**Kick-off: hand-guided operating microscope on a floor stand**

A supplier of operating-theatre equipment wants a counterbalanced neurosurgical microscope to sell under its own name, with its own camera and eyepieces. Surgeons reposition the microscope many times in each operation, so it must feel weightless and stay where they let go. Plan for 100 a year.

**Movement**
- Six hand-guided, braked axes, moved with no more than 10 N at the grips.
- Optical axis reaches 1,300 mm from the stand's centre.
- At 1,000 mm reach, the objective can stand 900 to 1,400 mm above the floor.
- Head tilts 35° fore and aft and 60° to each side.
- Carries 3 kg of accessories at the objective, in balance. It must also hold them before it is rebalanced, and with the power off.

**Optics**
- Stereo view, zoom of at least 5:1, working distance 220 to 380 mm.
- Eyepieces tilt through at least 60°.
- Given interfaces: C-mount camera (1 inch x 32), eyepieces with 30 mm barrels.
- A failed lamp must not end an operation.

**Stand**
- No more than 360 kg.
- Parked, passes a door 900 mm wide and 2,100 mm high.
- Neither tips nor creeps on a 10° slope when parked.
- 100 V mains through an IEC 60320 C14 inlet, 640 W at most. IEC 60601-1 applies.
- Outside surfaces are wiped down daily; a sterile drape covers the arm in use.

**Cost**
- Works cost of 45,000 euros each, with no more than 50,000 euros of tooling for the whole product.

Processes and suppliers are open. Tell me early where a target can't be met.

---

**What has to float**

The head and everything that carries it must balance in every position, with and without 3 kg. My estimate for the bare head, still to be weighed, is 190 N m about the elbow with the boom level, and 209 N m for the arm if it lay level. The accessories add 3 × 9.81 × 0.966 = 28 N m to the first and 3 × 9.81 × 0.625 = 18 N m to the second.

**Weights low in the column**

Springs are lighter, but the stand needs the mass. At full reach the overhang with accessories is about 390 N m. Without its 150 kg of weights the stand would weigh 170 kg. With the wheels all swung away from the overhang the tipping line is 197 mm from the centre, which gives only 170 × 9.81 × 0.197 = 330 N m. A sprung stand would tip, or need ballast anyway.

A weight on the boom's own tail also loses. At 300 mm it would need 65 kg, and the arm would then have to balance another 65 × 9.81 × 0.625 = 400 N m.

So rods carry both movements down to weights inside the column. Each weight points opposite to the link it balances. Once trimmed, the common centre of gravity stays put as the head reaches out, and a compact five-caster base is enough on a level floor: it resists 320 × 9.81 × 0.197 = 618 N m, more than the whole overhang.

The arm's weight is a stack of steel plate: 43,700 mm² × 168 mm, or 58 kg before its bores. The lift has two of 54,800 mm² × 108 mm, 46 kg each. They are flame cut from S235, with thin laser-cut plates on their sides.

**Rebalancing for 3 kg**

Each weight slides 40 mm on two 20 mm guide rods. The accessories need about 32 mm on the lift and 34 mm on the arm. A 24 V gearmotor turns a self-locking Tr12x2 screw. It is rated for 900 N, against about 570 N of weight on a steep lever. Nothing measures balance: staff run the weights from the keypad until the head floats.

**Rods, pins and a light hand**

The cranks of the rods to the weights are 70 mm long. The upper rod is worst loaded with the arm 49° forward, where it meets its crank at 144°, and an untrimmed 3 kg swung outward by the head's tilt: (190 + 38) / (0.070 × sin 144°) = 5.5 kN. The M12 rod ends are rated at 6.6 kN static. Only 1.2 times the load is too little over a patient: larger ones must meet the safety factors of IEC 60601-1, and cranks, clevises and the arm casting grow with them.

Plain spherical rod ends would cost less. At 2.7 kN, a friction of 0.1 and a ball radius of 11 mm, each costs 3 N m. Four of them in the lift's path add about 12 N at the head, over the 10 N limit. I use rod ends with roller bearings, on ground 12 mm pins.

**Reach and tilt**

A 625 mm arm stands on a shoulder 1,125 mm above the floor. From the elbow it is 966 mm to the head's turning axis.

Two tilt bearings beside the microscope would crowd the surgeon and put their brakes at the end of the boom. Instead, a roll axis leaves the elbow and a parallelogram with 184 mm links carries the boom above it. The head tilts about a point in the air where the roll and turning axes cross. The pitch brake sits back in the carrier, 309 mm from the elbow.

The price is that the boom's mass lies above the roll axis and the head must outweigh it. Hence 4.5 mm side walls on the boom, pocketed rear links and a tubular levelling rod. Two dovetail slides and a height screw trim the head itself.

**Brakes**

Permanent-magnet brakes close without current. There are seven for six axes.

| Axis | Worst untrimmed 3 kg | Brake |
|---|---|---|
| Arm | 14 N m | 36 N m |
| Lift, head tilted outward | 3 × 9.81 × 1.29 = 38 N m | 36 + 18 N m |
| Roll | 3 × 9.81 × 0.362 × sin 85° = 10.6 N m | 11 N m |
| Pitch, boom raised | 3 × 9.81 × 0.362 = 10.7 N m | 18 N m |
| Head turn | 2.6 N m | 11 N m |

The swivel carries no gravity load on a level floor. Its 72 N m resists about 49 N at full reach. On each grip, one button frees all six axes and the other only the three at the head. Each has two contacts that must agree before the coils get current.

**Microscope**

One common objective serves both eyes. A moving 50 mm achromat changes the working distance. In the zoom, a variator and a compensator move on ball bushings, each with its own small motor. Eccentric lens cells are turned until both images agree, then cemented.

The eyepieces tilt on a drum. A mirror on its hinge must turn through half the tilt, so two equal links hold it midway. The lamp house holds two 300 W xenon cartridges with a changeover mirror, behind a door.

**Processes within the tooling budget**

At 100 a year, 50,000 euros decides most of the shapes.

- Base, arm and boom are sand cast: iron for the base, A356 for the other two. Bearing seats and pivots are then machined. Die-casting tools would take the budget.
- The column frame is laser-cut aluminium plate, 15.88 mm thick at the sides. Milled edges on the cross plates set the distance between the bearings.
- Side shells are folded from 1.9 mm aluminium sheet.
- The two large lower covers are 3 mm ABS, vacuum formed over one raised tool each.
- The hood, its liners, the microscope's housing and other small covers are printed in ABS, filled and painted. An injection mould for each can't be afforded. Printed parts scatter in size, so 0.7 mm is left round the liners and under the handle hubs.
- Most joint and optical pieces are milled or turned. The grips are milled solid, so they wipe clean.

Bearings, brakes, casters, floor locks, motors, guides, lamps, supplies and glass are bought.

**Light guide and wiring**

A rotary joint for light costs money and brightness. The 7 mm guide and 5 mm harness run unbroken through column, arm and boom, with a 44 mm hose past the elbow. They pass down a 14 mm bore in the head's shaft. A loose stop ring between two pins allows ±270°, and the free length has to take the twist. How long guide and harness last under it is to be tested.

**Assembly and service**

1. Fit floor locks and casters to the base. Build the frame round the weight shafts and lower it into the base.
2. Set the swivel bearings with their locknut, then add the drum and brake.
3. Lower in the arm with its rods, slide in the shoulder shafts, and add brakes, locking bar and lift weights.
4. Add roll axis, links, boom and head, then draw out the bar.
5. Fit shells, light source and hood, then the handles.

Whenever the head is off, a bar must hold up the lift's weights: their 190 N m would overpower its 54 N m of brakes. The bar is C45 steel, 20 mm thick and 400 mm long, and comes with the stand as a tool. With the near side shell off, the arm upright and the boom level, it is pushed through a hole in each frame plate, under both lift levers. They rest on it 55 mm from their pivot, with up to (190 + 28) / (2 × 0.055) = 1,980 N each when wound out for accessories. At 64 mm from the middle of the plates that bends the bar to about 160 MPa, and normalised C45 yields at about 305 MPa. The arm's own weight hangs straight down then, and has nowhere to fall.

Shafts whose bearings can't be reached with a press tool slide in and are bonded. That makes them slow to take apart. The link pins have threads to draw them out, and the microscope's cover slides off past the light guide once its two dial leads are unplugged.

**Check against the brief**

- Six braked axes: met.
- Hand force of 10 N: to be tested.
- Reach: met, 1,456 mm with the bare head trimmed.
- Objective height at 1,000 mm reach: met, from about 810 mm (890 mm with the head wound right up for accessories) to above 1,400 mm.
- Sideways tilt: met, 85°.
- Fore-and-aft tilt: missed over part of the boom's travel. The full 35° each way is there with the boom between 20° below and 5° above level. With it 35° down, 20° remains one way, and with it more than 40° up the head can't hang upright. Full tilt at every boom height would swing the links 85 + 70 = 155° and fold them onto the boom: does the buyer need it? The camera can also meet the boom when the head is trimmed high, turned 30 to 90° to that side and tilted forward past about 25°, so its mount must move clear.
- 3 kg in balance: missed at full tilt, otherwise to be tested. With the head trimmed back from where it is drawn, all three weight drives end near 39 of their 40 mm, and about 2.4 N m may remain at full tilt. A removable 2.4 / (9.81 × 0.184) = 1.3 kg on the boom's tail would cancel that, but the weights then need up to 34 × 1.3 / 3 = 15 mm more travel. There is no room for it yet: column and lower covers must grow round the arm's weight.
- Holding 3 kg untrimmed: missed by roll, though arm, lift, pitch and turn have margin. Roll has 4%, too little over a patient: it needs an 18 N m brake in a wider and longer elbow block, and is to be tested. Anything hung lower than the objective may slip before it is trimmed.
- Zoom 6:1, working distance 190 to 430 mm, eyepiece tilt 70°: met by design.
- Camera and eyepiece interfaces: met, with a 1 inch x 32 thread on the adapter and sockets bored 30 mm.
- Lamp failure: met, by the spare.
- Mass: met, 320 kg estimated.
- Door: met, about 760 mm wide and 1,900 mm high.
- 10° slope: to be tested. Tipping is estimated at 16°. Three locks hold 3 × 448 × 0.6 = 806 N, against 320 × 9.81 × sin 10° = 545 N.
- Mains: C14 inlet met. Lamp, coils, fans and camera take about 490 W, and the three weight motors up to 60 W more. That leaves 90 W for losses in ballast, supply and transformer: to be worked out and tested. If it is too little, the weights must run one at a time.
- IEC 60601-1: missed by the rod ends. The safety factors of the other load-bearing parts are to be worked out, and the rest is to be tested. There is no separate emergency stop; the breaker cuts every drive and the brakes close, but the light goes out too. The risk analysis must settle whether a stop of its own is needed.
- Wiping: missed at the head. Most outer surfaces are smooth and painted or anodised, but the head's trim slides and height screw are open. They need smooth covers that take none of the head's travel, for the deck rises right up to the height knob. The arm's joints have only their bearings' own seals and rely on the drape: to be tested.
- Works cost and tooling: not costed. Sand casting, forming and printing serve them.

**Open points, not yet in the model that follows**

- Release waits for rod ends, roll brake, balance at full tilt, camera mount and trim covers, for the costing, the risk analysis and the open calculations and tests, and for the buyer's answer on tilt.

design.py (build123d, millimetres) builds the pieces and their assembly, and ends with product, the parts list, where each made piece names the folder of its shop programs. Its other words: bodies: what moves as one, the first standing still; joins: how the copies of a body hold; joints: a tree, each at 0 in the pose drawn; stops: copies that meet at the end of a range; loops: pins that close a linkage; couples: gears, screws, belts and cables; followers: pushed along until they touch; cables: drawn only; order: each copy with the way it comes from, and how far; show: about six seconds of the product at work; pushed: stays until it is moved on; yearly: how many are made in a year; spec: the ratings, loads, sizes and flows of such a product; turn: leaves its place by turning; drives: what moves each axis; tools: tool points with their payload. Part 1 of 6:

FILE: design.py
"""Counterbalanced operating microscope on a floor stand, with six hand-guided, braked axes."""

import functools
from collections import defaultdict, namedtuple
from contextlib import contextmanager
from math import acos, asin, atan, atan2, cos, degrees, hypot, radians, sin, sqrt, tan

from build123d import *


# ---------------------------------------------------------------- axes and pose
SHOULDER = (0, 1125)                 # x, z; it stands over the swivel axis
ARM_L, ARM_LEAN, ARM_RANGE = 625, 29, (-49, 31)        # lean back from upright
BOOM_RISE, LIFT_RANGE = -5, (-35, 50)                  # rise of the roll axis from level
REAR_PIVOT, LINK_GAP, LINK_L, BOOM_L = 237, 72, 184, 657
FRONT_PIVOT = REAR_PIVOT + LINK_GAP
PITCH, PITCH_RANGE = 4, (-55, 40)    # forward lean of the links from upright; the range is from square to the boom
SWIVEL_RANGE, ROLL_RANGE, TURN_RANGE = 170, 85, 270
CRANK_L, LEVEL_L = 70, 36            # cranks of the coupling rods and of the levelling rod
ARM_PIVOT, LIFT_PIVOT = (-38, 702), (125, 562)         # pivots of the counterweights

# ---------------------------------------------------------------- base
LOBES, BASE_TURN = 5, -41
BASE_LOW, BASE_TOP, BASE_WALL = 160, 212, 7
LOBE_R, LOBE_W, VALLEY_R = 352, 92, 238
CASTER_R, WHEEL_D, CASTER_TRAIL = 290, 125, 38
HUB_LOW, HUB_D = 112, 128
TAPER = (60, 95, 23)                 # bore, outside, width of a 32012 bearing
DRUM_D, DRUM_LOW, DRUM_PCD, DRUM_FLANGE = 160, 40, 110, 12
SWIVEL_BRAKE_Z = 36                  # the back of its magnet
STOP_R = 75                          # circle of the two swivel stops
LOCK_R, LOCK_LOW, LOCK_STROKE = 334, 65, 40
LOCK_VALLEYS = (-36, 36, 180)        # they stand round the swivel axis
LOCK_CLEAR, FOOT_STROKE, PAD_T = 34, 12, 4            # under the raised foot's pad; the last 6 of the lock's stroke load its preloaded spring to 450 N
LOCK_BOLTS = [(212, -22), (212, 22)]
LOCK_SEAT = (18, 1.5)                # diameter and depth of the spot faces under their heads

# ---------------------------------------------------------------- column
COLUMN_X, COLUMN_LOW, SEAM_Z = (-165, 95), 222, 1054
SKIN = 1.9                           # side shells and front panel
FLOOR_Z, FLOOR_T = 236, 12.7
FRAME_Y, FRAME_T = 86, 15.88         # inner face and thickness of the frame plates
FRAME_OUT = FRAME_Y + FRAME_T
SEAT_DEPTH, END_FLOAT = 13.1, 0.2    # of the 6205 bearings in them, and of each shaft between its two
CROSS_T, CROSS_TOP = 12.7, 1050
FRONT_CROSS, REAR_CROSS = (COLUMN_X[1] - SKIN - CROSS_T, 662), (COLUMN_X[0] + SKIN, 745)   # rear face, lower edge
CROSS_BOLTS_Z, CROSS_DOWEL_Z = (775, 895, 1015), 835
FOOT_BOLTS_X = (-135, -35, 65)
SPINDLE_PCD = 104
SHELL_FOOT_Y, SHELL_EAVE, SHELL_NECK_Z = 265, (233, 922), 978
NECK_SCREWS = [(x, 1043) for x in (-125, -27, 71)]
SHELL_SCREW_Y = 242
PANEL_Y, PANEL_LOW = 78.5, 655
PANEL_SCREWS = [(y, z) for y in (-58, 58) for z in (684, 1042)]
COVER_LEAN, COVER_T, COVER_SCREW_Z = 3.8, 3, 306
# x of root and nose, half widths there at the foot, top at root and nose, underside at the nose, radius of the nose's corners
FRONT_COVER = dict(root=96, nose=302, root_y=251, nose_y=163, root_top=661, nose_top=453, nose_low=234, r=40)
REAR_COVER = dict(root=-166, nose=-447, root_y=255, nose_y=162, root_top=746, nose_top=622, nose_low=250, r=12)
HOOK_PINS = {"front": (118, 612), "rear": (-152, 715)}        # in the frame plates; the covers hang on them
HOOK_PIN_D, HOOK_Y, HOOK_T, HOOK_LIFT = 8, 77, 7.94, 8
HOOD_Y, HOOD_SLOT, HOOD_TOP, HOOD_FRONT_TOP, HOOD_RIM, HOOD_LIP, LINER_T = 105, 63, 1207, 1140, 4, 2.2, 2.8
HOOD_PLAY = 0.7                      # left round the liners and under the handles' hubs
HOOD_SCREWS = [(x, 1072) for x in (-140, 70)]
CAP_D, CAP_WAIST, CAP_FOOT, CAP_L = 90, 108, 120, 54
HANDLE_AT, HANDLE_TIP, HANDLE_Y, HANDLE_T = (-82, 1108), (-98, -117), 226, 15.88
REAR_PANEL_T = 4.76
BOX_X, BOX_Y, BOX_Z, BOX_T = (-305, REAR_CROSS[0] - REAR_PANEL_T), 220, (760, 1197), 1.21
BOX_SEAM = 14                        # the tray shows this far along each side
VENT_AT, VENT_SIZE = (-246, 1155), (96, 34)
VENT_SCREWS = [(x, z) for x in (-44, 44) for z in (-23, 23)]
BOX_BOLTS = [(y, z) for y in (-66, 66) for z in (790, 905, 1030)]
WAY_D = 38
BOX_WAYS = [(-25, 985, WAY_D), (25, 915, WAY_D)]      # y, z, d: light guide and wiring
CHASSIS_T = 3.04
CHASSIS_X = BOX_X[1] - BOX_T - CHASSIS_T
POD_SIZE = (220, 150, 44)

# ---------------------------------------------------------------- counterweights
SHAFT_D = 25
ROD_Y, UPPER_ROD_Y = 40, 8           # planes of the coupling rods
ROD_PIN_D = 12                       # the rods bear on ground shanks, never on a thread
CRANK_HUB, CRANK_END, CRANK_WEB, CRANK_WIDE, PIN_BOSS = 26, 18, 16, 36, (22, 3)
LEVER_T, LEVER_HUB, LEVER_HALF = 38.1, 28, 50
ARM_LEVER_L, LIFT_LEVER_L, LIFT_LEVER_Y = 236, 118, 158
GUIDE_D, GUIDE_GAP, GUIDE_L, GUIDE_IN, BUSH_SPAN = 20, 70, 195, 29, 110
GUIDE_GROOVE = (17, 15)              # diameter, and depth in the lever, of the groove for a rod's set screw
WEIGHT_GAP, WEIGHT_TRAVEL = 12, 40   # lever to weight at the inner stop
CATCH_D, CATCH_T = 28, 6             # washers on the ends of the rods catch a weight 1 past its travel
WEIGHT_T = 101.6
# half outlines: along the lever from the weight's inner face, across it, corner radius
ARM_WEIGHT = [(0, 56, 8), (-24, 112, 5), (117, 147, 8), (156, 98, 30), (167, 45, 80), (168, 0, 0)]
LIFT_WEIGHT = [(0, 56, 8), (-48, 56, 5), (66, 218, 6), (131, 140, 60), (156, 70, 120), (162, 0, 0)]
ARM_FLANK = [(78, 59, 10), (122, 91, 30), (166, 98, 14), (188, LEVER_HALF, 10), (ARM_LEVER_L, LEVER_HALF, 3)]       # of the lever, from its pivot
# auxiliary weights, on the arm's lever and on the sides of the weights: half outline, thickness, place, thread and length of the screws
CHEEK_WEIGHT_T = 25.4                # a cheek lies under each of the arm's side weights
AUXILIARY = {"lever": (ARM_FLANK, 50.8, (135, 62), 8, 70), "side": (ARM_WEIGHT, 7.94, (70, 85), 6, 45), "lift": (LIFT_WEIGHT, 3.04, (70, 85), 4, 12)}
ARM_WEIGHT_SET, LIFT_WEIGHT_SET = 5, 15               # where the drives have put them for this head; the rest of the travel balances about 3 kg more
BUMPER_D, BUMPER_R, BUMPER_M = 24, 64, 16
LOCKING_BAR = (20.5, (70, 523))      # hole in both frame plates, and its place: while the head is off, the lift's levers rest on a bar of 20 there

# ---------------------------------------------------------------- arm, roll axis, links, boom
ARM_Y, ARM_WALL, FORK_Y = 60, 5, 48.5
ARM_FRONT, ARM_BACK = ((42, 0), (12, 548)), ((-103, 0), (-96, 600))
HOSE_AT, HOSE_X, HOSE_D = 420, -152, 44
ELBOW_Y, ELBOW_NOSE = 42, 66
ELBOW_STOP_R, ELBOW_STOP_ANGLE = 55, 262             # the pin that the elbow block and its tail meet
ROLL_D, ROLL_END, ROLL_FLANGE, ROLL_BOLT = 77, 180, 28, 33
CARRIER_X, CARRIER_Y, CARRIER_Z = (196, 357), 43, (-42, 34)
CARRIER_HALF = 46                    # it swells round the pitch brake, between the front links
ROLL_PIN_R = 33
LINK_Y, LINK_T = 47, 19
LINK_SHAFT_D, LINK_SHAFT_BORE, LINK_SOCKET, LINK_PIN_D, MID_PIN_Y = 20, (12, 40), 15, 6, -9
BOND_PLAY = 0.02                     # off each shaft that slides into its bearings and is bonded there
LEVEL_Y, LEVEL_HUB, LEVEL_END, LEVEL_CHEEK, LEVEL_STOP_R = 11, 17, 12, 8, 30
LEVEL_LEAD = -sum(PITCH_RANGE) / 2   # the levelling cranks stand upright in mid range
BOOM_Y, BOOM_TOP, BOOM_WALL, BOOM_TAIL = 45, 58, 4.5, -166
BOOM_CAP_T, BOOM_HOSE_Z = 10, 10
BOOM_CAP_SCREWS = [(y, z) for y in (-37, 37) for z in (-22, 42)]
TIP_Y, TIP_CHEEK, TIP_FOOT, TIP_FLOOR = 32, 10, -44, -25
TURN_LEAD_AT, TIP_WAY_D = (-25, -14), 24
TIP_COVER_SCREWS = [(572, -20), (572, 20)]

# ---------------------------------------------------------------- head; heights from the point where roll axis and swivel axis cross
SWIVEL_D, SWIVEL_FLATS, SWIVEL_Z = 96, 78, (50, LINK_L + TIP_FOOT)
SWIVEL_BOLTS, SWIVEL_DOWELS = [(x, y) for x in (-39, 39) for y in (-13, 13)], [(x, 0) for x in (-41, 41)]
TURN_PINS, TURN_PIN_ANGLE = (34.5, 40.5), 45          # radii of the housing's pin and of the hanger's, which pass each other
SWIVEL_FLANGE, SWIVEL_PILOT, HANGER_BOLTS = 56, (30, 3), [(x, y) for x in (-9, 9) for y in (-20, 20)]
SWIVEL_BORE, SWIVEL_NECK = (14, 17, 25), 36           # for light guide and harness: at the top, lower down and at the mouth; where it narrows, over the hanger
HANGER_Z, HANGER_END, HANGER_R = (6, 44), 104, 39
RAIL_L, RAIL_W, RAIL_H, RAIL_LUG, RAIL_SCREW_Z = 70, 26, 10, 16, 24
RAIL_BOLTS = [(x, y) for x in (-50, -20) for y in (-6.5, 6.5)]        # along the rail from its lug, and across
GIB_T, GIB_ROOM = 5.5, 6             # across the slide
GIB_SCREWS = {"fore": (-20, -66, -112), "side": (-14, -48, -82)}      # from the slide's end
TRIM_RANGE, HEIGHT_RANGE = {"fore": (-80, 2), "side": (-15, 15)}, (-10, 74)
SADDLE_X, SADDLE_Y, SADDLE_LOW = (-44, 90), 48, -70
CROSS_RAIL_X = -13
BRIDGE_X, BRIDGE_Y, BRIDGE_LOW, WING_Y, WING_T = (-40, 44), 100, -109, 149, 12
POST_X, POST_TOP = {-1: -2, 1: 12}, -60               # rear faces of the fork's posts, which slide past the bridge
WAY_X, CARRIAGE_Z, HEIGHT_AT = 22, -94, (22, -22)     # the MGN12 rails inside the posts, their carriages, and the height screw
GRIP_AT = (-10, 125)
BODY_AT = (85, -340)                 # optical axis and underside of the body
BODY_X, BODY_Y, DECK_Z, DECK_T = (-93, 68), 72, 124, 24
STEREO = 12                          # half the stereo base
PORT_X, PORT_Y, PORT_Z = 24, -86, -204                # the camera's beam in the near fork arm
# f 80 in the deck forms an image 11 across on the field lens; f 47 in the post relays it, 1 to 1, to the camera.
# Splitter, roof prism and plain prism reflect it four times, so it is the right way round
IMAGER_Y, FIELD_X, RELAY_Z = -26.5, 53, -137
FORK_BOLTS_X = (2, 108)
BENCH_Z, ZOOM_Z, LENS_T = (3, 11), (46, 54), 8.5
POSTS = [(x, side * y) for x, y in ((12, 44), (-44, 22)) for side in (-1, 1)]       # tie bench, zoom plate and deck
MOTOR_X, MOTOR_YS, MOTOR_Z, MOTOR_L = 35, (-16.5, 0, 16.5), DECK_Z + 13, 26
LENS_GUIDES = [(MOTOR_X, y) for y in (-36, 36)]       # in line with the screws
LM6UU = (6, 12, 19)                  # ball bushing: bore, outside, length
# Objective: f -84 fixed and f 100 moving, their principal planes 29.7 to 41.7 apart, for a working distance of 430 to 190.
# Zoom, afocal: f 52 fixed, variator f -12, compensator f 52; the variator's image ratio runs from 0.41 to 2.45, which is 6 to 1.
# Of each moving group: its lowest place, its travel, and where it stands
LENS_GROUPS = {"focus": (BENCH_Z[1], 12, 6), "variator": (ZOOM_Z[1] + 2, 24.6, 12.3), "compensator": (ZOOM_Z[1] + 37.1, 10.4, 8.8)}
FOCUS_LENS, ZOOM_LENS_D, LENS_LIP = (50, 20), 18, 2.5
CELL_D, CELL_FLANGE, CELL_THROW = 21, (23.5, 1.5), 0.15        # eccentric cells of the moving zoom lenses
OBJECTIVE_D, OBJECTIVE_PILOT, OBJECTIVE_PCD = 78, 60, 69
LAMP_X, LAMP_Z = -19, ZOOM_Z[1] + 7                   # the light goes out through the objective, 2 to 3 degrees off its axis
# Binocular tube. Each beam is erected and turned forward by a roof prism, and passes a tube lens of f 200. A fixed mirror sends it to the hinge,
# and a mirror there, which turns through half of the tilt, on through a rhomboid prism to an image 20 across in the eyepiece
TUBE_AT, TUBE_Y, TUBE_LENS_X = (162, -148), 40, 112   # x and z of its hinge
FOLD_R, FOLD_ANGLE = 33, -58         # the fixed mirror from the hinge
ROOF_PRISM, CAMERA_PRISM, RHOMBOID = (20, 17), (14, 12.1), 21  # clear width, and from the roof to each face
TILT, TILT_RANGE = 3, (-15, 55)      # of the eyepieces, up from square to the optical axis
DRUM_R, DRUM_Y, NOSE_L, NOSE_HALF = 48, 38.7, 56, 20
EYE_OFFSET, EYE_SWING, EYE_RANGE = 26, 50, (36, 74)   # 64 between the eyes, from 55 to 74

# ---------------------------------------------------------------- standard parts
PITCHES = {2.5: 0.45, 3: 0.5, 4: 0.7, 5: 0.8, 6: 1, 8: 1.25, 10: 1.5, 12: 1.75, 16: 2}
CLEAR = {2.5: 2.9, 3: 3.4, 4: 4.5, 5: 5.5, 6: 6.6, 8: 9, 10: 11, 12: 13.5}
CAP_HEAD = {2.5: 4.5, 3: 5.5, 4: 7, 5: 8.5, 6: 10, 8: 13, 10: 16, 12: 18}
BUTTON_HEAD = {3: 5.7, 4: 7.6, 5: 9.5, 6: 10.5}
KEY = {2.5: 2, 3: 2.5, 4: 3, 5: 4, 6: 5, 8: 6, 10: 8, 12: 10}
BEARINGS = {"6004": (20, 42, 12), "6005": (25, 47, 12), "6006": (30, 55, 13), "6205": (25, 52, 15), "32012": TAPER}
SNAP_RING = (2, 1.1)                 # ISO 464 on a 6004: from the face to the groove, and the ring's thickness
PROUD = sum(SNAP_RING)               # so far the bearing stands out of its bore
# Permanent-magnet brakes in catalogue sizes: the magnet holds them shut, and the coil cancels its field.
# N m, W, diameter, bore for the shaft, bolt circle, screw, flange (diameter, thickness), lengths of magnet and armature, the hub's collar (diameter, length)
Brake = namedtuple("Brake", "torque watts d bore pcd m flange magnet armature collar")
BRAKES = {"Swivel": Brake(72, 40, 125, 25, 137, 6, (150, 6), 35, 13, (50, 14)),
          "Shoulder": Brake(36, 26, 100, 25, 112, 5, (125, 5), 27, 11, (44, 14)),
          "Lever": Brake(18, 24, 80, 25, 90, 5, (100, 4), 24, 8, (40, 5)),           # on the lift weights' shaft: with the shoulder's it holds 54 N m
          "Pitch": Brake(18, 24, 80, 20, 62, 4, None, 24, 8, (32, 12)),              # tapped in its back
          "Small": Brake(11, 16, 70, 20, 38, 3, None, 24, 8, (28, 0))}               # flange and hub lie inside the magnet
SWIVEL_BRAKE, SHOULDER_BRAKE, LEVER_BRAKE, PITCH_BRAKE, SMALL_BRAKE = BRAKES.values()
MGN12 = dict(rail=(12, 8), pitch=25, carriage=(27, 45.4), high=13, holes=20, thread=3.5)       # miniature linear guide MGN12H
ROD_EYE, ROD_BALL, ROD_THIN, ROD_END_L, ROD_M = 32, 16, 12, 54, 12        # rod end with a self-aligning roller bearing: eye, widths of inner ring and eye, length from the centre, thread
BALL = ROD_BALL / 2

X, Y, Z = Vector(1, 0, 0), Vector(0, 1, 0), Vector(0, 0, 1)
CUT, KEEP = Mode.SUBTRACT, Mode.INTERSECT


# ================================================================ sketches and features
def polar(r, angle, about=(0, 0)):
    return about[0] + r * cos(radians(angle)), about[1] + r * sin(radians(angle))


def ring(d, count, start=0, about=(0, 0)):
    return [polar(d / 2, start + k * 360 / count, about) for k in range(count)]


def joined(corners):
    """A face from corners (enter, middle or None, leave): an arc at each, a line between them."""
    edges = []
    if sum(a[0].cross(b[0]).Z for a, b in zip(corners, corners[1:] + corners[:1])) < 0 and len(corners) > 2:
        corners = [corner[::-1] for corner in corners[::-1]]
    for (a, m, b), following in zip(corners, corners[1:] + corners[:1]):
        if m is not None:
            edges.append(Edge.make_three_point_arc(a, m, b))
        if (following[0] - b).length > 1e-6:
            edges.append(Edge.make_line(b, following[0]))
    face = Face(Wire(edges))
    return face if face.normal_at().Z > 0 else -face


def outline(points):
    """A polygon; a third number rounds that corner."""
    spots, corners = [Vector(*p[:2]) for p in points], []
    for k, p in enumerate(spots):
        u, v = (spots[k - 1] - p).normalized(), (spots[(k + 1) % len(spots)] - p).normalized()
        r, half = (*points[k], 0)[2], radians(u.get_angle(v)) / 2
        corners.append((p + u * r / tan(half), p + (u + v).normalized() * (r / sin(half) - r), p + v * r / tan(half)) if r else (p, None, p))
    return joined(corners)


def belt(wheels):
    """What a belt encloses that runs anticlockwise round circles (x, y, r); a negative r presses on it from outside."""
    normals = [atan2(b[1] - a[1], b[0] - a[0]) - acos((a[2] - b[2]) / hypot(b[0] - a[0], b[1] - a[1])) for a, b in zip(wheels, wheels[1:] + wheels[:1])]
    corners = []
    for k, (x, y, r) in enumerate(wheels):
        enter, leave = degrees(normals[k - 1]), degrees(normals[k])
        sweep = (leave - enter) % 360 - 360 * (r < 0)
        a, m, b = (Vector(*polar(r, enter + sweep * f, (x, y))) for f in (0, 0.5, 1))
        corners.append((a, m if r else None, b))
    return joined(corners)


def rectangle(u0, u1, v0, v1, r=0):
    return outline([(u0, v0, r), (u1, v0, r), (u1, v1, r), (u0, v1, r)])


def circle(d, at=(0, 0)):
    return Face(Wire.make_circle(d / 2, Plane((*at, 0))))


def both_sides(half):
    """A whole outline from the half above its first axis."""
    return [*half, *[(p[0], -p[1], *p[2:]) for p in half[::-1] if p[1]]]


def blend(r, first, *others):
    """Joins sketches, and rounds the inside corners where they meet."""
    face = first.fuse(*others).clean().faces()[0]
    crossings = [v for v in face.vertices() if sum(face.is_inside(Vector(v) + Vector(*p)) for p in ring(0.4, 12, 7)) > 7]
    return face.fillet_2d(r, crossings)


def across(axis, at):
    """The sketch plane square to an axis: (y, z) for "x", (x, z) for "y", (x, y) for "z"."""
    return {"x": Plane.YZ.offset(at), "y": Plane.XZ.offset(-at), "z": Plane.XY.offset(at)}[axis]


def prism(axis, sketch, a, b, mode=Mode.ADD, draft=0):
    """Extrudes a sketch along an axis from a to b."""
    way = {"x": X, "y": Y, "z": Z}[axis] * (1 if b > a else -1)
    face = across(axis, a) * sketch
    return extrude(face if face.normal_at().dot(way) > 0 else -face, abs(b - a), dir=way, taper=draft, mode=mode)


def block(x0, x1, y0, y1, z0, z1, mode=Mode.ADD, r=0):
    return prism("z", rectangle(x0, x1, y0, y1, r), z0, z1, mode)


def turned(profile, mode=Mode.ADD):
    """Revolves corners (diameter, z, radius) about z."""
    return revolve(Plane.XZ * outline([(p[0] / 2, *p[1:]) for p in profile]), Axis.Z, mode=mode)


def stepped(steps, z=0, edge=0.5):
    """Corners of a run of (diameter, length) steps from z up, with each outside corner chamfered."""
    corners = []
    for k, (d, length) in enumerate(steps):
        low, high = (k == 0 or steps[k - 1][0] < d - 2.5 * edge), (k == len(steps) - 1 or steps[k + 1][0] < d - 2.5 * edge)
        corners += [(d - 2 * edge, z), (d, z + edge)] if low else [(d, z)]
        z += length
        corners += [(d, z - edge), (d - 2 * edge, z)] if high else [(d, z)]
    return corners


def bored(steps, z=0, edge=0.5):
    """The same for a bore, listed from z up and given from the top down, to close a profile."""
    return [(-d, h) for d, h in stepped([(-d, length) for d, length in steps], z, edge)][::-1]


def shaft(steps, z=0, edge=0.5):
    corners = stepped(steps, z, edge)
    return [(0, z), *corners, (0, corners[-1][1])]


def soften(part, axis, size, ends=(0, -1), round_off=True):
    """Rounds or chamfers the outer rim of a part's end faces along an axis."""
    faces = part.faces().filter_by(axis).group_by(axis)
    (fillet if round_off else chamfer)([e for k in ends for f in faces[k] for e in f.outer_wire().edges()], size)


# ---------------------------------------------------------------- holes: each piece keeps their list for its programs
drawing = []


def piece(make):
    """Builds a piece once. make(...) is the piece, make.holes(...) its holes, make.blank(...) the piece before they are cut."""
    @functools.cache
    def build(cut, *sizes):
        drawing.append(dict(cut=cut, holes=[]))
        return make(*sizes), drawing.pop()["holes"]

    whole = functools.wraps(make)(lambda *sizes: build(True, *sizes)[0])
    whole.holes, whole.blank = (lambda *sizes: build(True, *sizes)[1]), (lambda *sizes: build(False, *sizes)[0])
    return whole


def on(axis, level, spots):
    return [across(axis, level).from_local_coords(s[:2]) for s in spots]


def hole(kind, d, spots, way, depth, blind=False, sink=0, recess=None):
    """kind: "drill", "tap", "ream", or "seat" for a bored one. sink: a countersink's diameter; recess: a counterbore's (diameter, depth)."""
    core = d - (PITCHES[d] if kind == "tap" else 0.5 * (kind == "ream" and d > 13))
    top = recess[1] if recess else 0
    sink = sink or (d + 1 if kind in ("seat", "ream") and d > 11 else 0)
    section = [(0, 0), *([(recess[0], 0), (recess[0], -top)] if recess else [])]
    section += [(sink, -top), (d, -top - (sink - d) / 2)] if sink else [(d, -top)]
    if not blind or kind == "seat":
        section += [(d, -depth), (0, -depth)]
    else:
        end = depth + (3 * PITCHES[d] if kind == "tap" else 1 if kind == "ream" else 0)
        section += [(d, -depth), (core, -depth)] * (kind == "tap") + [(d, -end)] * (kind == "ream" and core < d) + [(core, -end), (0, -end - 0.3 * core)]
    drawing[-1]["holes"] += [dict(kind=kind, d=d, at=Vector(s), way=way, depth=depth, blind=blind, sink=sink, recess=recess) for s in spots]
    if drawing[-1]["cut"]:
        tool = Solid.revolve(Plane.XZ * outline([(d / 2, z) for d, z in section]), 360, Axis.Z)
        add([Plane(s, z_dir=-way).location * tool for s in spots], mode=CUT)


drill, tap, ream, seat = (functools.partial(hole, kind) for kind in ("drill", "tap", "ream", "seat"))


def cross_pin(d, centre, way, reach):
    """A reamed hole right through a round hub or shaft."""
    ream(d, [Vector(centre) - way * reach], way, 2 * reach)


def centre_depth(d):
    return 5 if d > 12 else 2.5


def centre_hole(d, z, way):
    """For the tailstock, in an end of that diameter."""
    if drawing[-1]["cut"]:
        turned([(0, z), (2 * centre_depth(d) * tan(radians(30)), z), (0, z + way * centre_depth(d))], CUT)


def sunk(m, spots, way, depth):
    """For an ISO 10642 screw."""
    drill(CLEAR[m], spots, way, depth, sink=2.24 * m + 0.2)


def recessed(m, spots, way, depth, deep=None):
    """For an ISO 4762 screw with its head let in."""
    drill(CLEAR[m], spots, way, depth, recess=({3: 6.5, 4: 8, 5: 10, 6: 11, 8: 15, 10: 18}[m], deep or m + 0.5))


# ---------------------------------------------------------------- sheet metal
class Panel:
    """One flat of a sheet-metal piece. Its underside lies on the XY plane of place; flat is where it lies in the blank."""

    def __init__(self, t, place, flat=Location(), family=None):
        self.t, self.place, self.flat, self.windows, self.bend = t, place, flat, [], None
        self.family = family or []
        self.family.append(self)

    def uv(self, *points):
        return [tuple(Plane(self.place).to_local_coords(Vector(p)))[:2] for p in points]

    def flange(self, a, b, angle, r):
        """Bends up (or down) along a to b, with this panel on the left. The flange's u runs out from the bend, its v from a to b."""
        edge = Pos(*a) * Rot(0, 0, degrees(atan2(b[1] - a[1], b[0] - a[0])) - 90)
        k = 0.38 if r <= self.t else 0.43 if r <= 3 * self.t else 0.5
        centre, allowance = self.t + r if angle > 0 else -r, radians(abs(angle)) * (r + k * self.t)
        child = Panel(self.t, self.place * edge * Pos(0, 0, centre) * Rot(0, -angle, 0) * Pos(0, 0, -centre), self.flat * edge * Pos(allowance, 0), self.family)
        child.length = hypot(b[0] - a[0], b[1] - a[1])
        child.bend = dict(angle=angle, r=r, k=k, allowance=allowance, centre=centre, edge=self.place * edge)
        return child

    def fold(self):
        for panel in self.family:
            face = outline(panel.corners)
            extrude(panel.place * (face.cut(*panel.windows) if panel.windows else face), self.t, dir=Plane(panel.place).z_dir)
            if bend := panel.bend:
                axis = Axis((0, 0, bend["centre"]), (0, -bend["angle"], 0))
                add(bend["edge"] * Solid.revolve(Plane.YZ * rectangle(0, panel.length, 0, self.t), abs(bend["angle"]), axis))


# ================================================================ base
def base_plan(inset=0):
    corners = []
    for k in range(LOBES):
        for side in (-1, 1):
            tip = Vector(LOBE_R - inset, side * (LOBE_W / 2 - 0.5 * inset)).rotate(Axis.Z, k * 360 / LOBES)
            corners.append((tip.X, tip.Y, 20 - inset))
        corners.append((*polar(VALLEY_R - inset, (k + 0.5) * 360 / LOBES), 90 + inset))
    return outline(corners)


BASE_CLAMPS = ring(280, LOBES, 180 / LOBES)


def lock_bolts():
    return [tuple(Vector(*p).rotate(Axis.Z, valley))[:2] for valley in LOCK_VALLEYS for p in LOCK_BOLTS]


@piece
def make_base():
    deck = BASE_TOP - BASE_WALL
    with BuildPart() as base:
        prism("z", base_plan(), deck, BASE_LOW, draft=2)
        prism("z", base_plan(), deck, BASE_TOP, draft=45)
        prism("z", base_plan(BASE_WALL + 3), BASE_LOW, deck - 1, CUT, draft=2)
        # hub, ribs, caster bosses and lock pads
        prism("z", circle(HUB_D + 6), deck, HUB_LOW, draft=1.5)
        for k in range(LOBES):
            prism("z", Rot(0, 0, k * 360 / LOBES) * rectangle(50, CASTER_R, -5.5, 5.5), deck, BASE_LOW + 4, draft=2)
        for spot in ring(2 * CASTER_R, LOBES):
            prism("z", circle(54, spot), deck, BASE_LOW, draft=2)
        for valley in LOCK_VALLEYS:
            prism("z", (Rot(0, 0, valley) * rectangle(197, LOBE_R, -38, 38, 12) & base_plan(3)).faces()[0], deck, BASE_LOW, draft=2)
        fillet(base.edges().filter_by_position(Axis.Z, deck - 1.1, deck - 0.9), 3)
        prism("z", circle(TAPER[1] - 10), HUB_LOW, BASE_TOP, CUT)
        seat(TAPER[1], [(0, 0, BASE_TOP)], -Z, TAPER[2], blind=True)
        seat(TAPER[1], [(0, 0, HUB_LOW)], Z, TAPER[2], blind=True)
        tap(16, on("z", BASE_LOW, ring(2 * CASTER_R, LOBES)), Z, 30, blind=True)
        tap(10, on("z", BASE_LOW, lock_bolts()), Z, 24, blind=True)
        tap(6, on("z", HUB_LOW, ring(DRUM_PCD, 4, 45)), Z, 16, blind=True)
        drill(9, on("z", BASE_TOP, BASE_CLAMPS), -Z, BASE_WALL + 1)        # to screw it down on the mill
        tap(8, on("z", BASE_TOP, [polar(STOP_R, 180 - BASE_TURN)]), -Z, 11, blind=True)
    return base.part


def flatted(d):
    """The flat that drives a brake's hub, as the room cut from a shaft."""
    return rectangle(d / 2 - (2.5 if d > 20 else 1.5), d, -d, d)


def brake_bolts(size, about=(0, 0)):
    return ring(size.pcd, 4, 0 if size == LEVER_BRAKE else 45, about)


def brake_length(size):
    return size.magnet + size.armature + size.collar[1]


def collar_middle(size):
    return brake_length(size) - size.collar[1] / 2


@piece
def make_spindle():
    low, shoulder, top = SWIVEL_BRAKE_Z + 9, SWIVEL_BRAKE_Z + brake_length(SWIVEL_BRAKE), FLOOR_Z - FLOOR_T
    with BuildPart() as spindle:
        turned([*stepped([(SHAFT_D, shoulder - low), (TAPER[0], 10), (56, 4), (TAPER[0], BASE_TOP - HUB_LOW), (70, top - 10 - BASE_TOP), (128, 10), (50, 8)], low),
                (33, top + 8), (32, top + 7.5), (32, low + 70), (12, low + 70), (12, low + 0.5), (13, low)])
        prism("z", flatted(SHAFT_D), low, shoulder, CUT)
        tap(8, on("z", top, ring(SPINDLE_PCD, 6, 30)), -Z, 10)
        ream(8, on("z", top, [(SPINDLE_PCD / 2, 0)]), -Z, 10)
    return spindle.part


@piece
def make_brake_drum():
    """Screwed to the base by its inner flange; the brake goes in from below."""
    high, back, (flange, t), bore = HUB_LOW - DRUM_LOW, SWIVEL_BRAKE_Z - DRUM_LOW, SWIVEL_BRAKE.flange, SWIVEL_BRAKE.d + 1
    with BuildPart() as drum:
        turned([(flange + 0.05, 0), (DRUM_D - 4, 0), (DRUM_D, 2), (DRUM_D, high + 6), (HUB_D + 6, high + 6), (HUB_D + 6, high), (92, high), (91, high - 0.5), (91, high - DRUM_FLANGE),
                (bore, high - DRUM_FLANGE), (bore, back + t), (flange + 0.05, back + t)])
        drill(CLEAR[6], on("z", high, ring(DRUM_PCD, 4, 45)), -Z, DRUM_FLANGE)
        tap(SWIVEL_BRAKE.m, on("z", back + t, brake_bolts(SWIVEL_BRAKE)), Z, 16, blind=True)
        out = X.rotate(Axis.Z, -BASE_TURN)
        drill(8, [out * DRUM_D / 2 + Z * (back + collar_middle(SWIVEL_BRAKE))], -out, (DRUM_D - bore) / 2 + 1)       # for the hub's set screw
    return drum.part


def lock_plan(inset=0):
    return outline(both_sides([(190 - LOCK_R + inset, 55 - inset, 18 - inset), (20 - inset / 2, 55 - inset, 22 - inset), (46 - inset, 32 - inset / 2, 22 - inset)]))


@piece
def make_lock_housing():
    high, bolts = BASE_LOW - LOCK_LOW, [(x - LOCK_R, y) for x, y in LOCK_BOLTS]
    with BuildPart() as housing:
        prism("z", lock_plan(), 0, high, draft=3)
        soften(housing, Axis.Z, 4, ends=(-1,))
        prism("z", lock_plan(7), 0, high - 10, CUT, draft=3)
        fillet(housing.edges().filter_by_position(Axis.Z, high - 10.1, high - 9.9), 3)
        prism("y", outline([(-40, -1), (-2, -1), (-4, 52, 6), (-38, 52, 6)]), 35, 60, CUT)       # for the release pedal
        drill(28, [(0, 0, high)], -Z, 10)
        drill(CLEAR[10], on("z", high, bolts), -Z, 10)
        drill(LOCK_SEAT[0], on("z", high - 13, bolts), Z, 3 + LOCK_SEAT[1])
        sunk(5, on("z", high, ring(46, 2, 90)), -Z, 10)
    return housing.part


@piece
def make_lock_pedal():
    with BuildPart() as pedal:
        turned([(0, 0), (62, 0), (66, 2), (66, 7), (58, 11), (0, 11)])
        sunk(8, [(0, 0, 11)], -Z, 11)
    return pedal.part


# ================================================================ column frame
@piece
def make_floor_plate():
    x0, x1, half = COLUMN_X[0] + SKIN, COLUMN_X[1] - SKIN, SHELL_FOOT_Y - 4
    with BuildPart() as plate:
        prism("z", rectangle(x0, x1, -half, half, 4), -FLOOR_T, 0)
        seat(50, [(0, 0, -FLOOR_T)], Z, FLOOR_T)
        sunk(8, on("z", 0, ring(SPINDLE_PCD, 6, 30)), -Z, FLOOR_T)
        ream(8, on("z", 0, [(SPINDLE_PCD / 2, 0)]), -Z, FLOOR_T)
        sunk(8, on("z", -FLOOR_T, [(x, side * (FRAME_Y + FRAME_T / 2)) for x in FOOT_BOLTS_X for side in (-1, 1)]), Z, FLOOR_T)
        tap(8, on("z", 0, [(STOP_R, 0)]), -Z, FLOOR_T)
        for x, way in ((x0, X), (x1, -X)):
            tap(4, on("x", x, [(side * (SHELL_SCREW_Y), -FLOOR_T / 2) for side in (-1, 1)]), way, 11, blind=True)
    return plate.part


def bumpers(side):
    """Where the flanks of a crank meet them: the arm's on the near plate, the lift's on the far one."""
    pivot, span = (ARM_PIVOT, ARM_RANGE) if side < 0 else (LIFT_PIVOT, LIFT_RANGE)
    lag = degrees(acos((CRANK_HUB - CRANK_END) / CRANK_L) - acos((CRANK_HUB + BUMPER_D / 2) / BUMPER_R))
    return [polar(BUMPER_R, 180 + angle + end * lag, pivot) for angle, end in zip(span, (-1, 1))]


def cross_bolts(heights=CROSS_BOLTS_Z):
    return [(face[0] + CROSS_T / 2, z) for face in (FRONT_CROSS, REAR_CROSS) for z in heights]


def handle_dowel():
    return polar(13, degrees(atan2(HANDLE_TIP[1], HANDLE_TIP[0])), HANDLE_AT)


SHOULDER_LEAD, MAGNET_BORE = polar(40, 0, SHOULDER), 62


def brake_recess():
    """It centres the magnet's flange, and sinks it under the hood."""
    return circle(SHOULDER_BRAKE.flange[0] + 0.1, SHOULDER).cut(circle(MAGNET_BORE - 1, SHOULDER)).faces()[0]


@piece
def make_frame_plate(side):
    """side: -1 the near one, 1 the far one."""
    x0, x1, (px, pz) = COLUMN_X[0] + SKIN + 0.5, COLUMN_X[1] - SKIN - 0.5, LIFT_PIVOT
    inner, outer, out = side * FRAME_Y, side * FRAME_OUT, Y * side
    with BuildPart() as plate:
        prism("y", outline([(x0, FLOOR_Z), (x1, FLOOR_Z), (x1, 425, 40), (px + 53, pz - 40, 40), (px + 53, pz + 8, 16), (x1, pz + 91, 4), (x1, CROSS_TOP + 2),
                            (x1 - 6, CROSS_TOP + 2), (x1 - 6, HOOD_TOP - 8, 70), (x0 + 6, HOOD_TOP - 8, 90), (x0 + 6, CROSS_TOP + 2), (x0, CROSS_TOP + 2)]), inner, outer)
        for window in (rectangle(-115, 45, 290, 500, 30), rectangle(-115, 45, 805, 995, 30), rectangle(8, 72, 545, 600, 22), circle(34, polar(CRANK_L, 180 + ARM_LEAN, ARM_PIVOT))):
            prism("y", window, inner, outer, CUT)
        pivots = [SHOULDER, ARM_PIVOT, LIFT_PIVOT]
        for spot in pivots:
            prism("y", circle(44, spot), inner, outer, CUT)
        seat(BEARINGS["6205"][1], on("y", inner, pivots), out, SEAT_DEPTH, blind=True)
        prism("y", brake_recess(), outer, outer - side * SHOULDER_BRAKE.flange[1], CUT)
        tap(SHOULDER_BRAKE.m, on("y", inner, brake_bolts(SHOULDER_BRAKE, SHOULDER)), out, FRAME_T - SHOULDER_BRAKE.flange[1])
        drill(8, on("y", inner, [SHOULDER_LEAD]), out, FRAME_T - SHOULDER_BRAKE.flange[1])
        if side < 0:
            tap(LEVER_BRAKE.m, on("y", inner, brake_bolts(LEVER_BRAKE, LIFT_PIVOT)), out, FRAME_T)
        drill(CLEAR[4], on("y", inner, HOOD_SCREWS), out, FRAME_T)
        ream(HOOK_PIN_D, on("y", inner, HOOK_PINS.values()), out, FRAME_T)
        tap(BUMPER_M, on("y", inner, bumpers(side)), out, FRAME_T)
        drill(LOCKING_BAR[0], on("y", inner, [LOCKING_BAR[1]]), out, FRAME_T)
        tap(4, on("y", inner, NECK_SCREWS), out, FRAME_T)
        tap(10, on("y", inner, [HANDLE_AT]), out, FRAME_T)
        ream(6, on("y", inner, [handle_dowel(), *cross_bolts([CROSS_DOWEL_Z])]), out, FRAME_T)
        sunk(5, on("y", outer, cross_bolts()), -out, FRAME_T)
        tap(8, on("z", FLOOR_Z, [(x, (inner + outer) / 2) for x in FOOT_BOLTS_X]), Z, 21, blind=True)
    return plate.part


def cross_plate(low):
    """Its milled edges set the distance between the bearings."""
    block(0, CROSS_T, -FRAME_Y, FRAME_Y, low, CROSS_TOP)
    for side in (-1, 1):
        tap(5, on("y", side * FRAME_Y, [(CROSS_T / 2, z) for z in CROSS_BOLTS_Z]), -Y * side, 17, blind=True)
        ream(6, [(CROSS_T / 2, side * FRAME_Y, CROSS_DOWEL_Z)], -Y * side, 10, blind=True)


@piece
def make_front_cross_plate():
    with BuildPart() as plate:
        cross_plate(FRONT_CROSS[1])
        prism("x", rectangle(-48, 48, 715, 1005, 25), 0, CROSS_T, CUT)
        tap(4, on("x", CROSS_T, PANEL_SCREWS), -X, CROSS_T)
    return plate.part


@piece
def make_rear_cross_plate():
    with BuildPart() as plate:
        cross_plate(REAR_CROSS[1])
        for y, z, d in BOX_WAYS:
            prism("x", circle(d, (y, z)), 0, CROSS_T, CUT)
        tap(6, on("x", 0, BOX_BOLTS), X, CROSS_T)
    return plate.part


# ================================================================ column covers
def cover_side(cover, x, z):
    """The half width of a lower cover's outside."""
    return cover["root_y"] + (cover["nose_y"] - cover["root_y"]) * (x - cover["root"]) / (cover["nose"] - cover["root"]) - (z - COLUMN_LOW) * tan(radians(COVER_LEAN))


def cover_screw(cover, side=1):
    """The place of its fixing screw on the outside, and the way in."""
    x = cover["root"] + (17 if cover["nose"] > 0 else -17)
    way = Vector(cover_side(cover, x + 1, 0) - cover_side(cover, x, 0), -side, -tan(radians(COVER_LEAN))).normalized()
    return Vector(x, side * cover_side(cover, x, COVER_SCREW_Z), COVER_SCREW_Z), way


def cover_form(cover, inset=0, beyond=0):
    """A lower cover as a solid, less inset all round, and drawn on past its root."""
    root, nose = cover["root"], cover["nose"]
    out, depth = (1 if nose > 0 else -1), abs(nose - root)
    rises = [(cover["nose_low"] - COLUMN_LOW) / depth, (cover["nose_top"] - cover["root_top"]) / depth]

    def section(s):
        x, thin = root + out * s, inset / abs(cover_screw(cover)[1].Y)
        low, top = COLUMN_LOW + rises[0] * s + inset * hypot(1, rises[0]), cover["root_top"] + rises[1] * s - inset * hypot(1, rises[1])
        return across("x", x) * outline([(side * (cover_side(cover, x, z) - thin), z) for side, z in ((-1, low), (1, low), (1, top), (-1, top))])

    with BuildPart(mode=Mode.PRIVATE) as form:
        loft([section(-beyond), section(depth - inset)], ruled=True)
        fillet(form.faces().sort_by(Axis.X)[-1 if out > 0 else 0].edges().sort_by(SortBy.LENGTH).sort_by(Axis.Y)[::3], cover["r"] - inset)
        ends = form.faces().sort_by(Axis.Z)
        fillet([e for f in (ends[0], ends[-1]) for e in f.edges() if abs(e.center().X - root + out * beyond) > 1], 7 - inset)
    return form.part


def hook_feet():
    slope = (REAR_COVER["nose_top"] - REAR_COVER["root_top"]) / (REAR_COVER["nose"] - REAR_COVER["root"])
    middle = Vector(*HOOK_AT, REAR_COVER["root_top"] + slope * (HOOK_AT[0] - REAR_COVER["root"]))
    return Plane(middle, x_dir=(1, 0, slope), z_dir=(-slope, 0, 1))


HOOK_AT, HOOK_SPAN, HOOK_HIGH, HOOK_D = (-380, -138), 52, 46, 5


@piece
def make_lower_cover(end):
    cover = {"front": FRONT_COVER, "rear": REAR_COVER}[end]
    with BuildPart() as shell:
        add(cover_form(cover))
        add(cover_form(cover, COVER_T, 2), mode=CUT)
        for side in (-1, 1):
            at, way = cover_screw(cover, side)
            drill(CLEAR[5], [at], way, COVER_T)
        if end == "rear":
            drill(CLEAR[HOOK_D], [hook_feet().from_local_coords((side * HOOK_SPAN / 2, 0)) for side in (-1, 1)], -hook_feet().z_dir, COVER_T)
    return shell.part


@piece
def make_cover_hook(end):
    """Bonded under a cover's top; it drops over a pin of the frame."""
    cover, (x, z), slot = {"front": FRONT_COVER, "rear": REAR_COVER}[end], HOOK_PINS[end], HOOK_PIN_D / 2 + 0.15
    slope = (cover["nose_top"] - cover["root_top"]) / (cover["nose"] - cover["root"])

    def roof(at):
        return at, cover["root_top"] + slope * (at - cover["root"]) - COVER_T * hypot(1, slope)

    low = z + slot - HOOK_LIFT + 0.5
    corners = [(x - 14, low, 2), (x + 16, low, 2), roof(x + 16), roof(x - 18)] if end == "front" else [(x - 14, low, 10), (x + 12, low, 2), (x + 12, z + 14, 6), (x - 16, z + 14, 5), roof(x - 16), roof(x - 58), (x - 56, low + 4, 2)]
    with BuildPart() as hook:
        prism("y", outline(corners), 0, HOOK_T)
        prism("y", belt([(x, z, slot), (x, low - 5, slot + 0.5)]), 0, HOOK_T, CUT)
    return hook.part


@piece
def make_cord_hook():
    with BuildPart() as hook:
        with BuildLine(Plane.XZ) as path:
            FilletPolyline((-HOOK_SPAN / 2, -12), (-HOOK_SPAN / 2, HOOK_HIGH), (HOOK_SPAN / 2, HOOK_HIGH), (HOOK_SPAN / 2, -12), radius=10)
        sweep(across("z", -12) * circle(HOOK_D, (-HOOK_SPAN / 2, 0)), path.wire())
    return hook.part


def shell_slope():
    """The far shell's sloping shoulder, from its outer edge."""
    return Plane((sum(COLUMN_X) / 2, *SHELL_EAVE), x_dir=X, z_dir=(0, SHELL_NECK_Z - SHELL_EAVE[1], SHELL_EAVE[0] - FRAME_OUT - SKIN))


POD_SCREWS = [(x, y) for x in (-90, 90) for y in (-112, -28)]


def shell_panels():
    """The far side shell: outer face, shoulder, neck, two walls, and a tab on each wall for the lower covers."""
    (x0, x1), (ey, ez), neck_y = COLUMN_X, SHELL_EAVE, FRAME_OUT + SKIN
    lean, dip = degrees(atan2(SHELL_FOOT_Y - ey, ez - COLUMN_LOW)), degrees(atan2(SHELL_NECK_Z - ez, ey - neck_y))
    r, edge, seam = 5, 5 + SKIN, SKIN + 0.5
    face = Panel(SKIN, Plane((0, SHELL_FOOT_Y, COLUMN_LOW), x_dir=X, z_dir=(0, -cos(radians(lean)), -sin(radians(lean)))).location)
    high = hypot(SHELL_FOOT_Y - ey, ez - COLUMN_LOW) - edge * tan(radians(90 - lean - dip) / 2)
    face.corners = [(x0 + edge, 0), (x1 - edge, 0), (x1 - edge, high), (x0 + edge, high)]
    slope = face.flange(face.corners[2], face.corners[3], 90 - lean - dip, r)
    run, wide, more = slope.uv((0, neck_y, SHELL_NECK_Z))[0][0] - r * tan(radians(90 - dip) / 2), slope.length, edge - seam
    slope.corners = [(0, 0), (6, -more), (run, -more), (run, wide + more), (6, wide + more), (0, wide)]
    neck = slope.flange(slope.corners[2], slope.corners[3], dip - 90, r)
    top = neck.uv((0, neck_y, SEAM_Z))[0][0]
    neck.corners = [(0, 0), (top, 0), (top, neck.length), (0, neck.length)]
    for cover, x, (a, b) in ((FRONT_COVER, x1, face.corners[1:3]), (REAR_COVER, x0, face.corners[3::-3])):
        wall, (at, way), notch = face.flange(a, b, 90, r), cover_screw(cover), cover["root_top"] - 7
        out = 1 if x > 0 else -1
        turn = 90 - degrees(asin(abs(way.X)))
        # the tab lies against the inside of the cover
        root_y = lambda z: cover_side(cover, x, z) - COVER_T / abs(way.Y) + 2 * tan(radians(turn) / 2)
        tab = [(x, root_y(z), z) for z in (COVER_SCREW_Z - 14, COVER_SCREW_Z + 14)]
        relief = [[(x, root_y(z + dz), z + dz), (x, root_y(z + dz) + 2.5, z + dz), (x, root_y(z) + 2.5, z)] for z, dz in ((COVER_SCREW_Z - 14, -2.5), (COVER_SCREW_Z + 14, 2.5))]
        rim = [(x, SHELL_SCREW_Y - 8, COLUMN_LOW + 0.3), (x, SHELL_SCREW_Y - 8, FLOOR_Z + 12), *relief[0], *tab, *relief[1][::-1], (x, root_y(notch) - 3, notch), (x, PANEL_Y + 1, notch), (x, PANEL_Y + 1, SEAM_Z),
               (x, neck_y, SEAM_Z), (x, neck_y, SHELL_NECK_Z), (x, ey - 9, ez + 9 * tan(radians(dip)))]
        corners = wall.uv(*rim)
        wall.corners = [(0, 0), *(corners if out > 0 else corners[::-1]), (0, wall.length)]
        ear = wall.flange(*wall.uv(*tab)[::out], -turn, 2)
        ear.corners = [(0, 0), (28, 0, 4), (28, ear.length, 4), (0, ear.length)]
    return face


@piece
def make_side_shell(side):
    with BuildPart() as shell:
        shell_panels().fold()
        drill(CLEAR[4], on("y", FRAME_OUT + SKIN, NECK_SCREWS), -Y, SKIN)
        for cover, x, way in ((FRONT_COVER, COLUMN_X[1], -X), (REAR_COVER, COLUMN_X[0], X)):
            drill(CLEAR[4], on("x", x, [(SHELL_SCREW_Y, FLOOR_Z - FLOOR_T / 2)]), way, SKIN)
            at, way = cover_screw(cover)
            drill(6.4, [at + way * COVER_T], way, SKIN)              # for an M5 clinch nut
        if side > 0:
            drill(CLEAR[4], [shell_slope().from_local_coords(p) for p in POD_SCREWS], -shell_slope().z_dir, SKIN)
            drill(14, [shell_slope().from_local_coords((0, -112))], -shell_slope().z_dir, SKIN)
        else:
            mirror(about=Plane.XZ, mode=Mode.REPLACE)
    return shell.part


@piece
def make_front_panel():
    with BuildPart() as panel:
        prism("x", rectangle(-PANEL_Y, PANEL_Y, PANEL_LOW, SEAM_Z, 1), 0, SKIN)
        drill(CLEAR[4], on("x", SKIN, PANEL_SCREWS), -X, SKIN)
    return panel.part


@piece
def make_rear_panel():
    with BuildPart() as panel:
        prism("x", rectangle(-PANEL_Y, PANEL_Y, BOX_Z[0], SEAM_Z, 1), -REAR_PANEL_T, 0)
        for y, z, d in BOX_WAYS:
            prism("x", circle(d, (y, z)), -REAR_PANEL_T, 0, CUT)
        drill(CLEAR[6], on("x", 0, BOX_BOLTS), -X, REAR_PANEL_T)
    return panel.part


HOOD_LOW = SEAM_Z + 1


def hood_cheek(inset=0, low=HOOD_LOW):
    x0, x1 = COLUMN_X
    return outline([(x0 + inset, low), (x1 - inset, low), (x1 - inset, HOOD_TOP - inset, 66 - inset), (x0 + inset, HOOD_TOP - inset, 88 - inset)])

@piece
def make_hood(side):
    """Each half slides on from its side. The far one carries the front wall, and the near one a lip behind it."""
    front = COLUMN_X[1] - HOOD_RIM
    with BuildPart() as hood:
        prism("y", hood_cheek(), side * HOOD_SLOT, side * HOOD_Y)
        fillet([e for e in hood.edges() if abs(e.center().Y) > HOOD_Y - 1 and e.center().Z > HOOD_LOW + 1], 4)
        prism("y", hood_cheek(HOOD_RIM, HOOD_LOW - 1), side * HOOD_SLOT, side * FRAME_OUT, CUT)
        if side > 0:
            block(front + 0.2, COLUMN_X[1], 0.5 - HOOD_SLOT, HOOD_SLOT, HOOD_LOW, HOOD_FRONT_TOP)
        else:
            block(front - HOOD_LIP, front, -FRAME_OUT, 6 - HOOD_SLOT, HOOD_LOW, HOOD_FRONT_TOP - 3)
        for d, spot in ((SHOULDER_BRAKE.d + 1.5, SHOULDER), (36.6, HANDLE_AT)):
            prism("y", circle(d, spot), side * FRAME_OUT, side * HOOD_Y, CUT)
        sunk(4, on("y", side * HOOD_Y, HOOD_SCREWS), -Y * side, HOOD_Y - FRAME_OUT)
    return hood.part


@piece
def make_hood_liner(side):
    """Drops in beside the arm; the hood's screws draw its bosses against the frame."""
    x, z = SHOULDER
    with BuildPart() as liner:
        prism("y", (hood_cheek(HOOD_RIM + HOOD_PLAY) & rectangle(COLUMN_X[0], COLUMN_X[1] - HOOD_RIM - HOOD_LIP - HOOD_PLAY, HOOD_LOW, HOOD_TOP)).faces()[0], side * HOOD_SLOT, side * (HOOD_SLOT + LINER_T))
        prism("y", belt([(x, z, 20), (x, HOOD_LOW - 10, 20)]), side * HOOD_SLOT, side * FRAME_Y, CUT)
        for spot in (*HOOD_SCREWS, (x - 60, z + 58)):
            prism("y", circle(12, spot), side * HOOD_SLOT, side * FRAME_Y)
        drill(5, on("y", side * FRAME_Y, HOOD_SCREWS), -Y * side, 10, blind=True)          # for M4 inserts
    return liner.part


CAP_SCREW_Z = 15


@piece
def make_shoulder_cap():
    bore = SHOULDER_BRAKE.d + 0.2
    with BuildPart() as cap:
        turned([(0, CAP_L - 4), (CAP_D - 8, CAP_L - 4), (CAP_D - 8, 36), (bore, 31), (bore, 0.5), (bore + 1, 0), (CAP_FOOT, 0), (CAP_FOOT, 2), (CAP_WAIST, 8, 8), (CAP_WAIST, 32, 8),
                (CAP_D, 40, 6), (CAP_D, CAP_L, 5), (0, CAP_L)])
        tap(4, [(CAP_WAIST / 2, 0, CAP_SCREW_Z)], -X, 5)
    return cap.part


@piece
def make_handle_hub():
    long = HANDLE_Y - FRAME_OUT
    with BuildPart() as hub:
        turned([*stepped([(36, HOOD_Y + HOOD_PLAY - FRAME_OUT), (40, 58 - HOOD_PLAY), (46, HANDLE_Y - HOOD_Y - 58)]), *bored([(11, long)])])
        ream(6, [(13, 0, 0)], Z, 10, blind=True)
        ream(6, [(13, 0, long)], -Z, 10, blind=True)
    return hub.part


@piece
def make_handle_arm():
    long = hypot(*HANDLE_TIP)
    with BuildPart() as arm:
        prism("z", belt([(0, 0, 24), (long, 0, 19)]), 0, HANDLE_T)
        soften(arm, Axis.Z, 2, ends=(-1,), round_off=False)
        sunk(10, [(0, 0, HANDLE_T)], -Z, HANDLE_T)
        ream(6, [(13, 0, 0)], Z, 7, blind=True)
        sunk(10, [(long, 0, 0)], Z, HANDLE_T)
    return arm.part


@piece
def make_handle_grip():
    with BuildPart() as grip:
        turned(shaft([(20, 14), (25, 106)], 0, 1))
        tap(10, [(0, 0, 0)], Z, 20, blind=True)
        centre_hole(25, 120, -1)
    return grip.part


POD_BOARD = (120, 70)


def board_holes(size):
    return [(sx * (size[0] / 2 - 4), sy * (size[1] / 2 - 4)) for sx in (-1, 1) for sy in (-1, 1)]


@piece
def make_panel_pod():
    """Stands on the shell's slope; y = 0 is its outer edge."""
    long, wide, high = POD_SIZE
    dip, neck = atan2(SHELL_NECK_Z - SHELL_EAVE[1], SHELL_EAVE[0] - FRAME_OUT - SKIN), -138

    def side(inset):
        return outline([(neck + inset, -bool(inset)), (6 - inset, -bool(inset)), (10 - inset, high - inset, 5 - inset), (neck + inset - (high - inset) * tan(dip), high - inset, 4 - inset)])

    with BuildPart() as pod:
        prism("x", side(0), -long / 2 - 14, long / 2 + 14)
        fillet([e for e in pod.edges() if abs(e.center().X) > long / 2 + 13 and e.center().Z > 1], 2.5)
        prism("x", side(3), -long / 2 - 11, long / 2 + 11, CUT)
        # bosses, and the opening for the keypad's tail
        for spot in POD_SCREWS:
            prism("z", circle(12, spot), 0, high - 2)
        for x, y in board_holes(POD_BOARD):
            prism("z", circle(9, (x, y - 70)), high - 22, high - 2)
        block(-95, 95, -128, -14, high - 1, high, CUT, r=4)
        block(-15, 15, -73, -67, high - 4, high, CUT)
        drill(5, on("z", 0, POD_SCREWS), Z, 10, blind=True)
        drill(4, on("z", high - 22, [(x, y - 70) for x, y in board_holes(POD_BOARD)]), Z, 8, blind=True)
    return pod.part


# ================================================================ light source box
BOX_LIP_SCREWS = [(y, z) for y in (-170, 0, 170) for z in (BOX_Z[0] + 13, BOX_Z[1] - 13)]
BREAKER_AT = (-262, 953)
# on the back of the lid, y and z
INLET_AT, PEDAL_SOCKET_AT, LID_EARTH_AT, EXHAUST_AT = (165, 812), (-165, 812), (105, 796), (45, 1112)
INLET_SPAN, FAN_PCD, EXHAUST_PCD = 40, 70.7, 148.5
INLET_SCREWS, EXHAUST_SCREWS = ring(INLET_SPAN, 2, 90, INLET_AT), ring(EXHAUST_PCD, 4, 45, EXHAUST_AT)
TRAY_EARTH_AT = (-215, 185)
AIR_INLETS = [(y, z) for y in (-188, -146, -104) for z in range(930, 1051, 6)]      # above transformer and supply, for the box's floor is closed
LAMP_AT, LAMP_SIZE, LAMP_GAP, DOOR_WAY = (-1, BOX_WAYS[0][1]), (48, 64, 90), 54, (112, 78)       # two lamps side by side behind a door
DOOR_SCREWS = ring(132, 2, 0, LAMP_AT)


def tray_panels():
    (x0, x1), (z0, z1), r = BOX_X, BOX_Z, 1.6
    edge, half, more = r + BOX_T, BOX_Y - r - BOX_T, r - 0.3
    front = Panel(BOX_T, Plane((x1, 0, 0), x_dir=-Y, z_dir=-X).location)
    front.corners = [(-half, z0 + edge), (half, z0 + edge), (half, z1 - edge), (-half, z1 - edge)]
    front.windows = [outline([(-150, 1062, 4), (150, 1062, 4), (192, z1 - 12, 4), (-192, z1 - 12, 4)]), *[circle(d, (-y, z)) for y, z, d in BOX_WAYS]]
    for side in (-1, 1):
        rim = front.flange(*[(side * half, z) for z in (z0 + edge + 3, z1 - edge - 3)][::side], 90, r)
        rim.corners = [(0, 0), (BOX_SEAM - edge, 0), (BOX_SEAM - edge, rim.length), (0, rim.length)]
    for a, b in (front.corners[:2], front.corners[2:]):
        deck = front.flange(a, b, 90, r)
        deep = x1 - x0 - BOX_T - 2 * edge
        deck.corners = [(0, 0), (BOX_SEAM, -more), (deep - 8, -more), (deep, 0), (deep, deck.length), (deep - 8, deck.length + more), (BOX_SEAM, deck.length + more), (0, deck.length)]
        lip = deck.flange(deck.corners[3], deck.corners[4], 90, r)
        lip.corners = [(0, 0), (8, 0), (10, 10), (18, 10), (18, lip.length - 10), (10, lip.length - 10), (8, lip.length), (0, lip.length)]
    return front


@piece
def make_box_tray():
    with BuildPart() as tray:
        tray_panels().fold()
        drill(CLEAR[6], on("x", BOX_X[1], BOX_BOLTS), -X, BOX_T)
        drill(5.4, on("x", BOX_X[0] + BOX_T, BOX_LIP_SCREWS), X, BOX_T)       # for M4 clinch nuts
        drill(4, on("z", BOX_Z[0], [TRAY_EARTH_AT]), Z, BOX_T)
    return tray.part


def lamp_door(lap):
    u, v = DOOR_WAY[0] / 2 + 2 * lap, DOOR_WAY[1] / 2 + lap
    return rectangle(-u, u, -v, v, 4)


def lid_panels():
    (x0, x1), (z0, z1), r = BOX_X, BOX_Z, 1.6
    half = BOX_Y - r - BOX_T
    back = Panel(BOX_T, Plane((x0, 0, 0), x_dir=Y, z_dir=X).location)
    back.corners = [(-half, z0), (half, z0), (half, z1), (-half, z1)]
    slots = [(y, z) for y in (-42, -14, 14, 42) for z in range(-45, 46, 9) if hypot(y, z) < 51]
    back.windows = [Pos(*INLET_AT) * rectangle(-24.3, 24.3, -14.3, 14.3, 2), Pos(*LAMP_AT) * lamp_door(0),
                    *[Pos(*EXHAUST_AT) * rectangle(y - 12, y + 12, z - 3, z + 3, 2.9) for y, z in slots],
                    *[rectangle(y - 19, y + 19, z - 1.5, z + 1.5, 1.4) for y, z in AIR_INLETS]]
    for a, b in (back.corners[1:3], back.corners[3::-3]):
        wall = back.flange(a, b, 90, r)
        deep = x1 - x0 - r - BOX_T - BOX_SEAM - 0.8
        wall.corners = [(0, 0), (deep, 0, 2), (deep, wall.length, 2), (0, wall.length)]
        (u, v), = wall.uv((VENT_AT[0], 0, VENT_AT[1]))
        wall.windows = [rectangle(u - VENT_SIZE[0] / 2, u + VENT_SIZE[0] / 2, v - VENT_SIZE[1] / 2, v + VENT_SIZE[1] / 2, 2)]
    return back
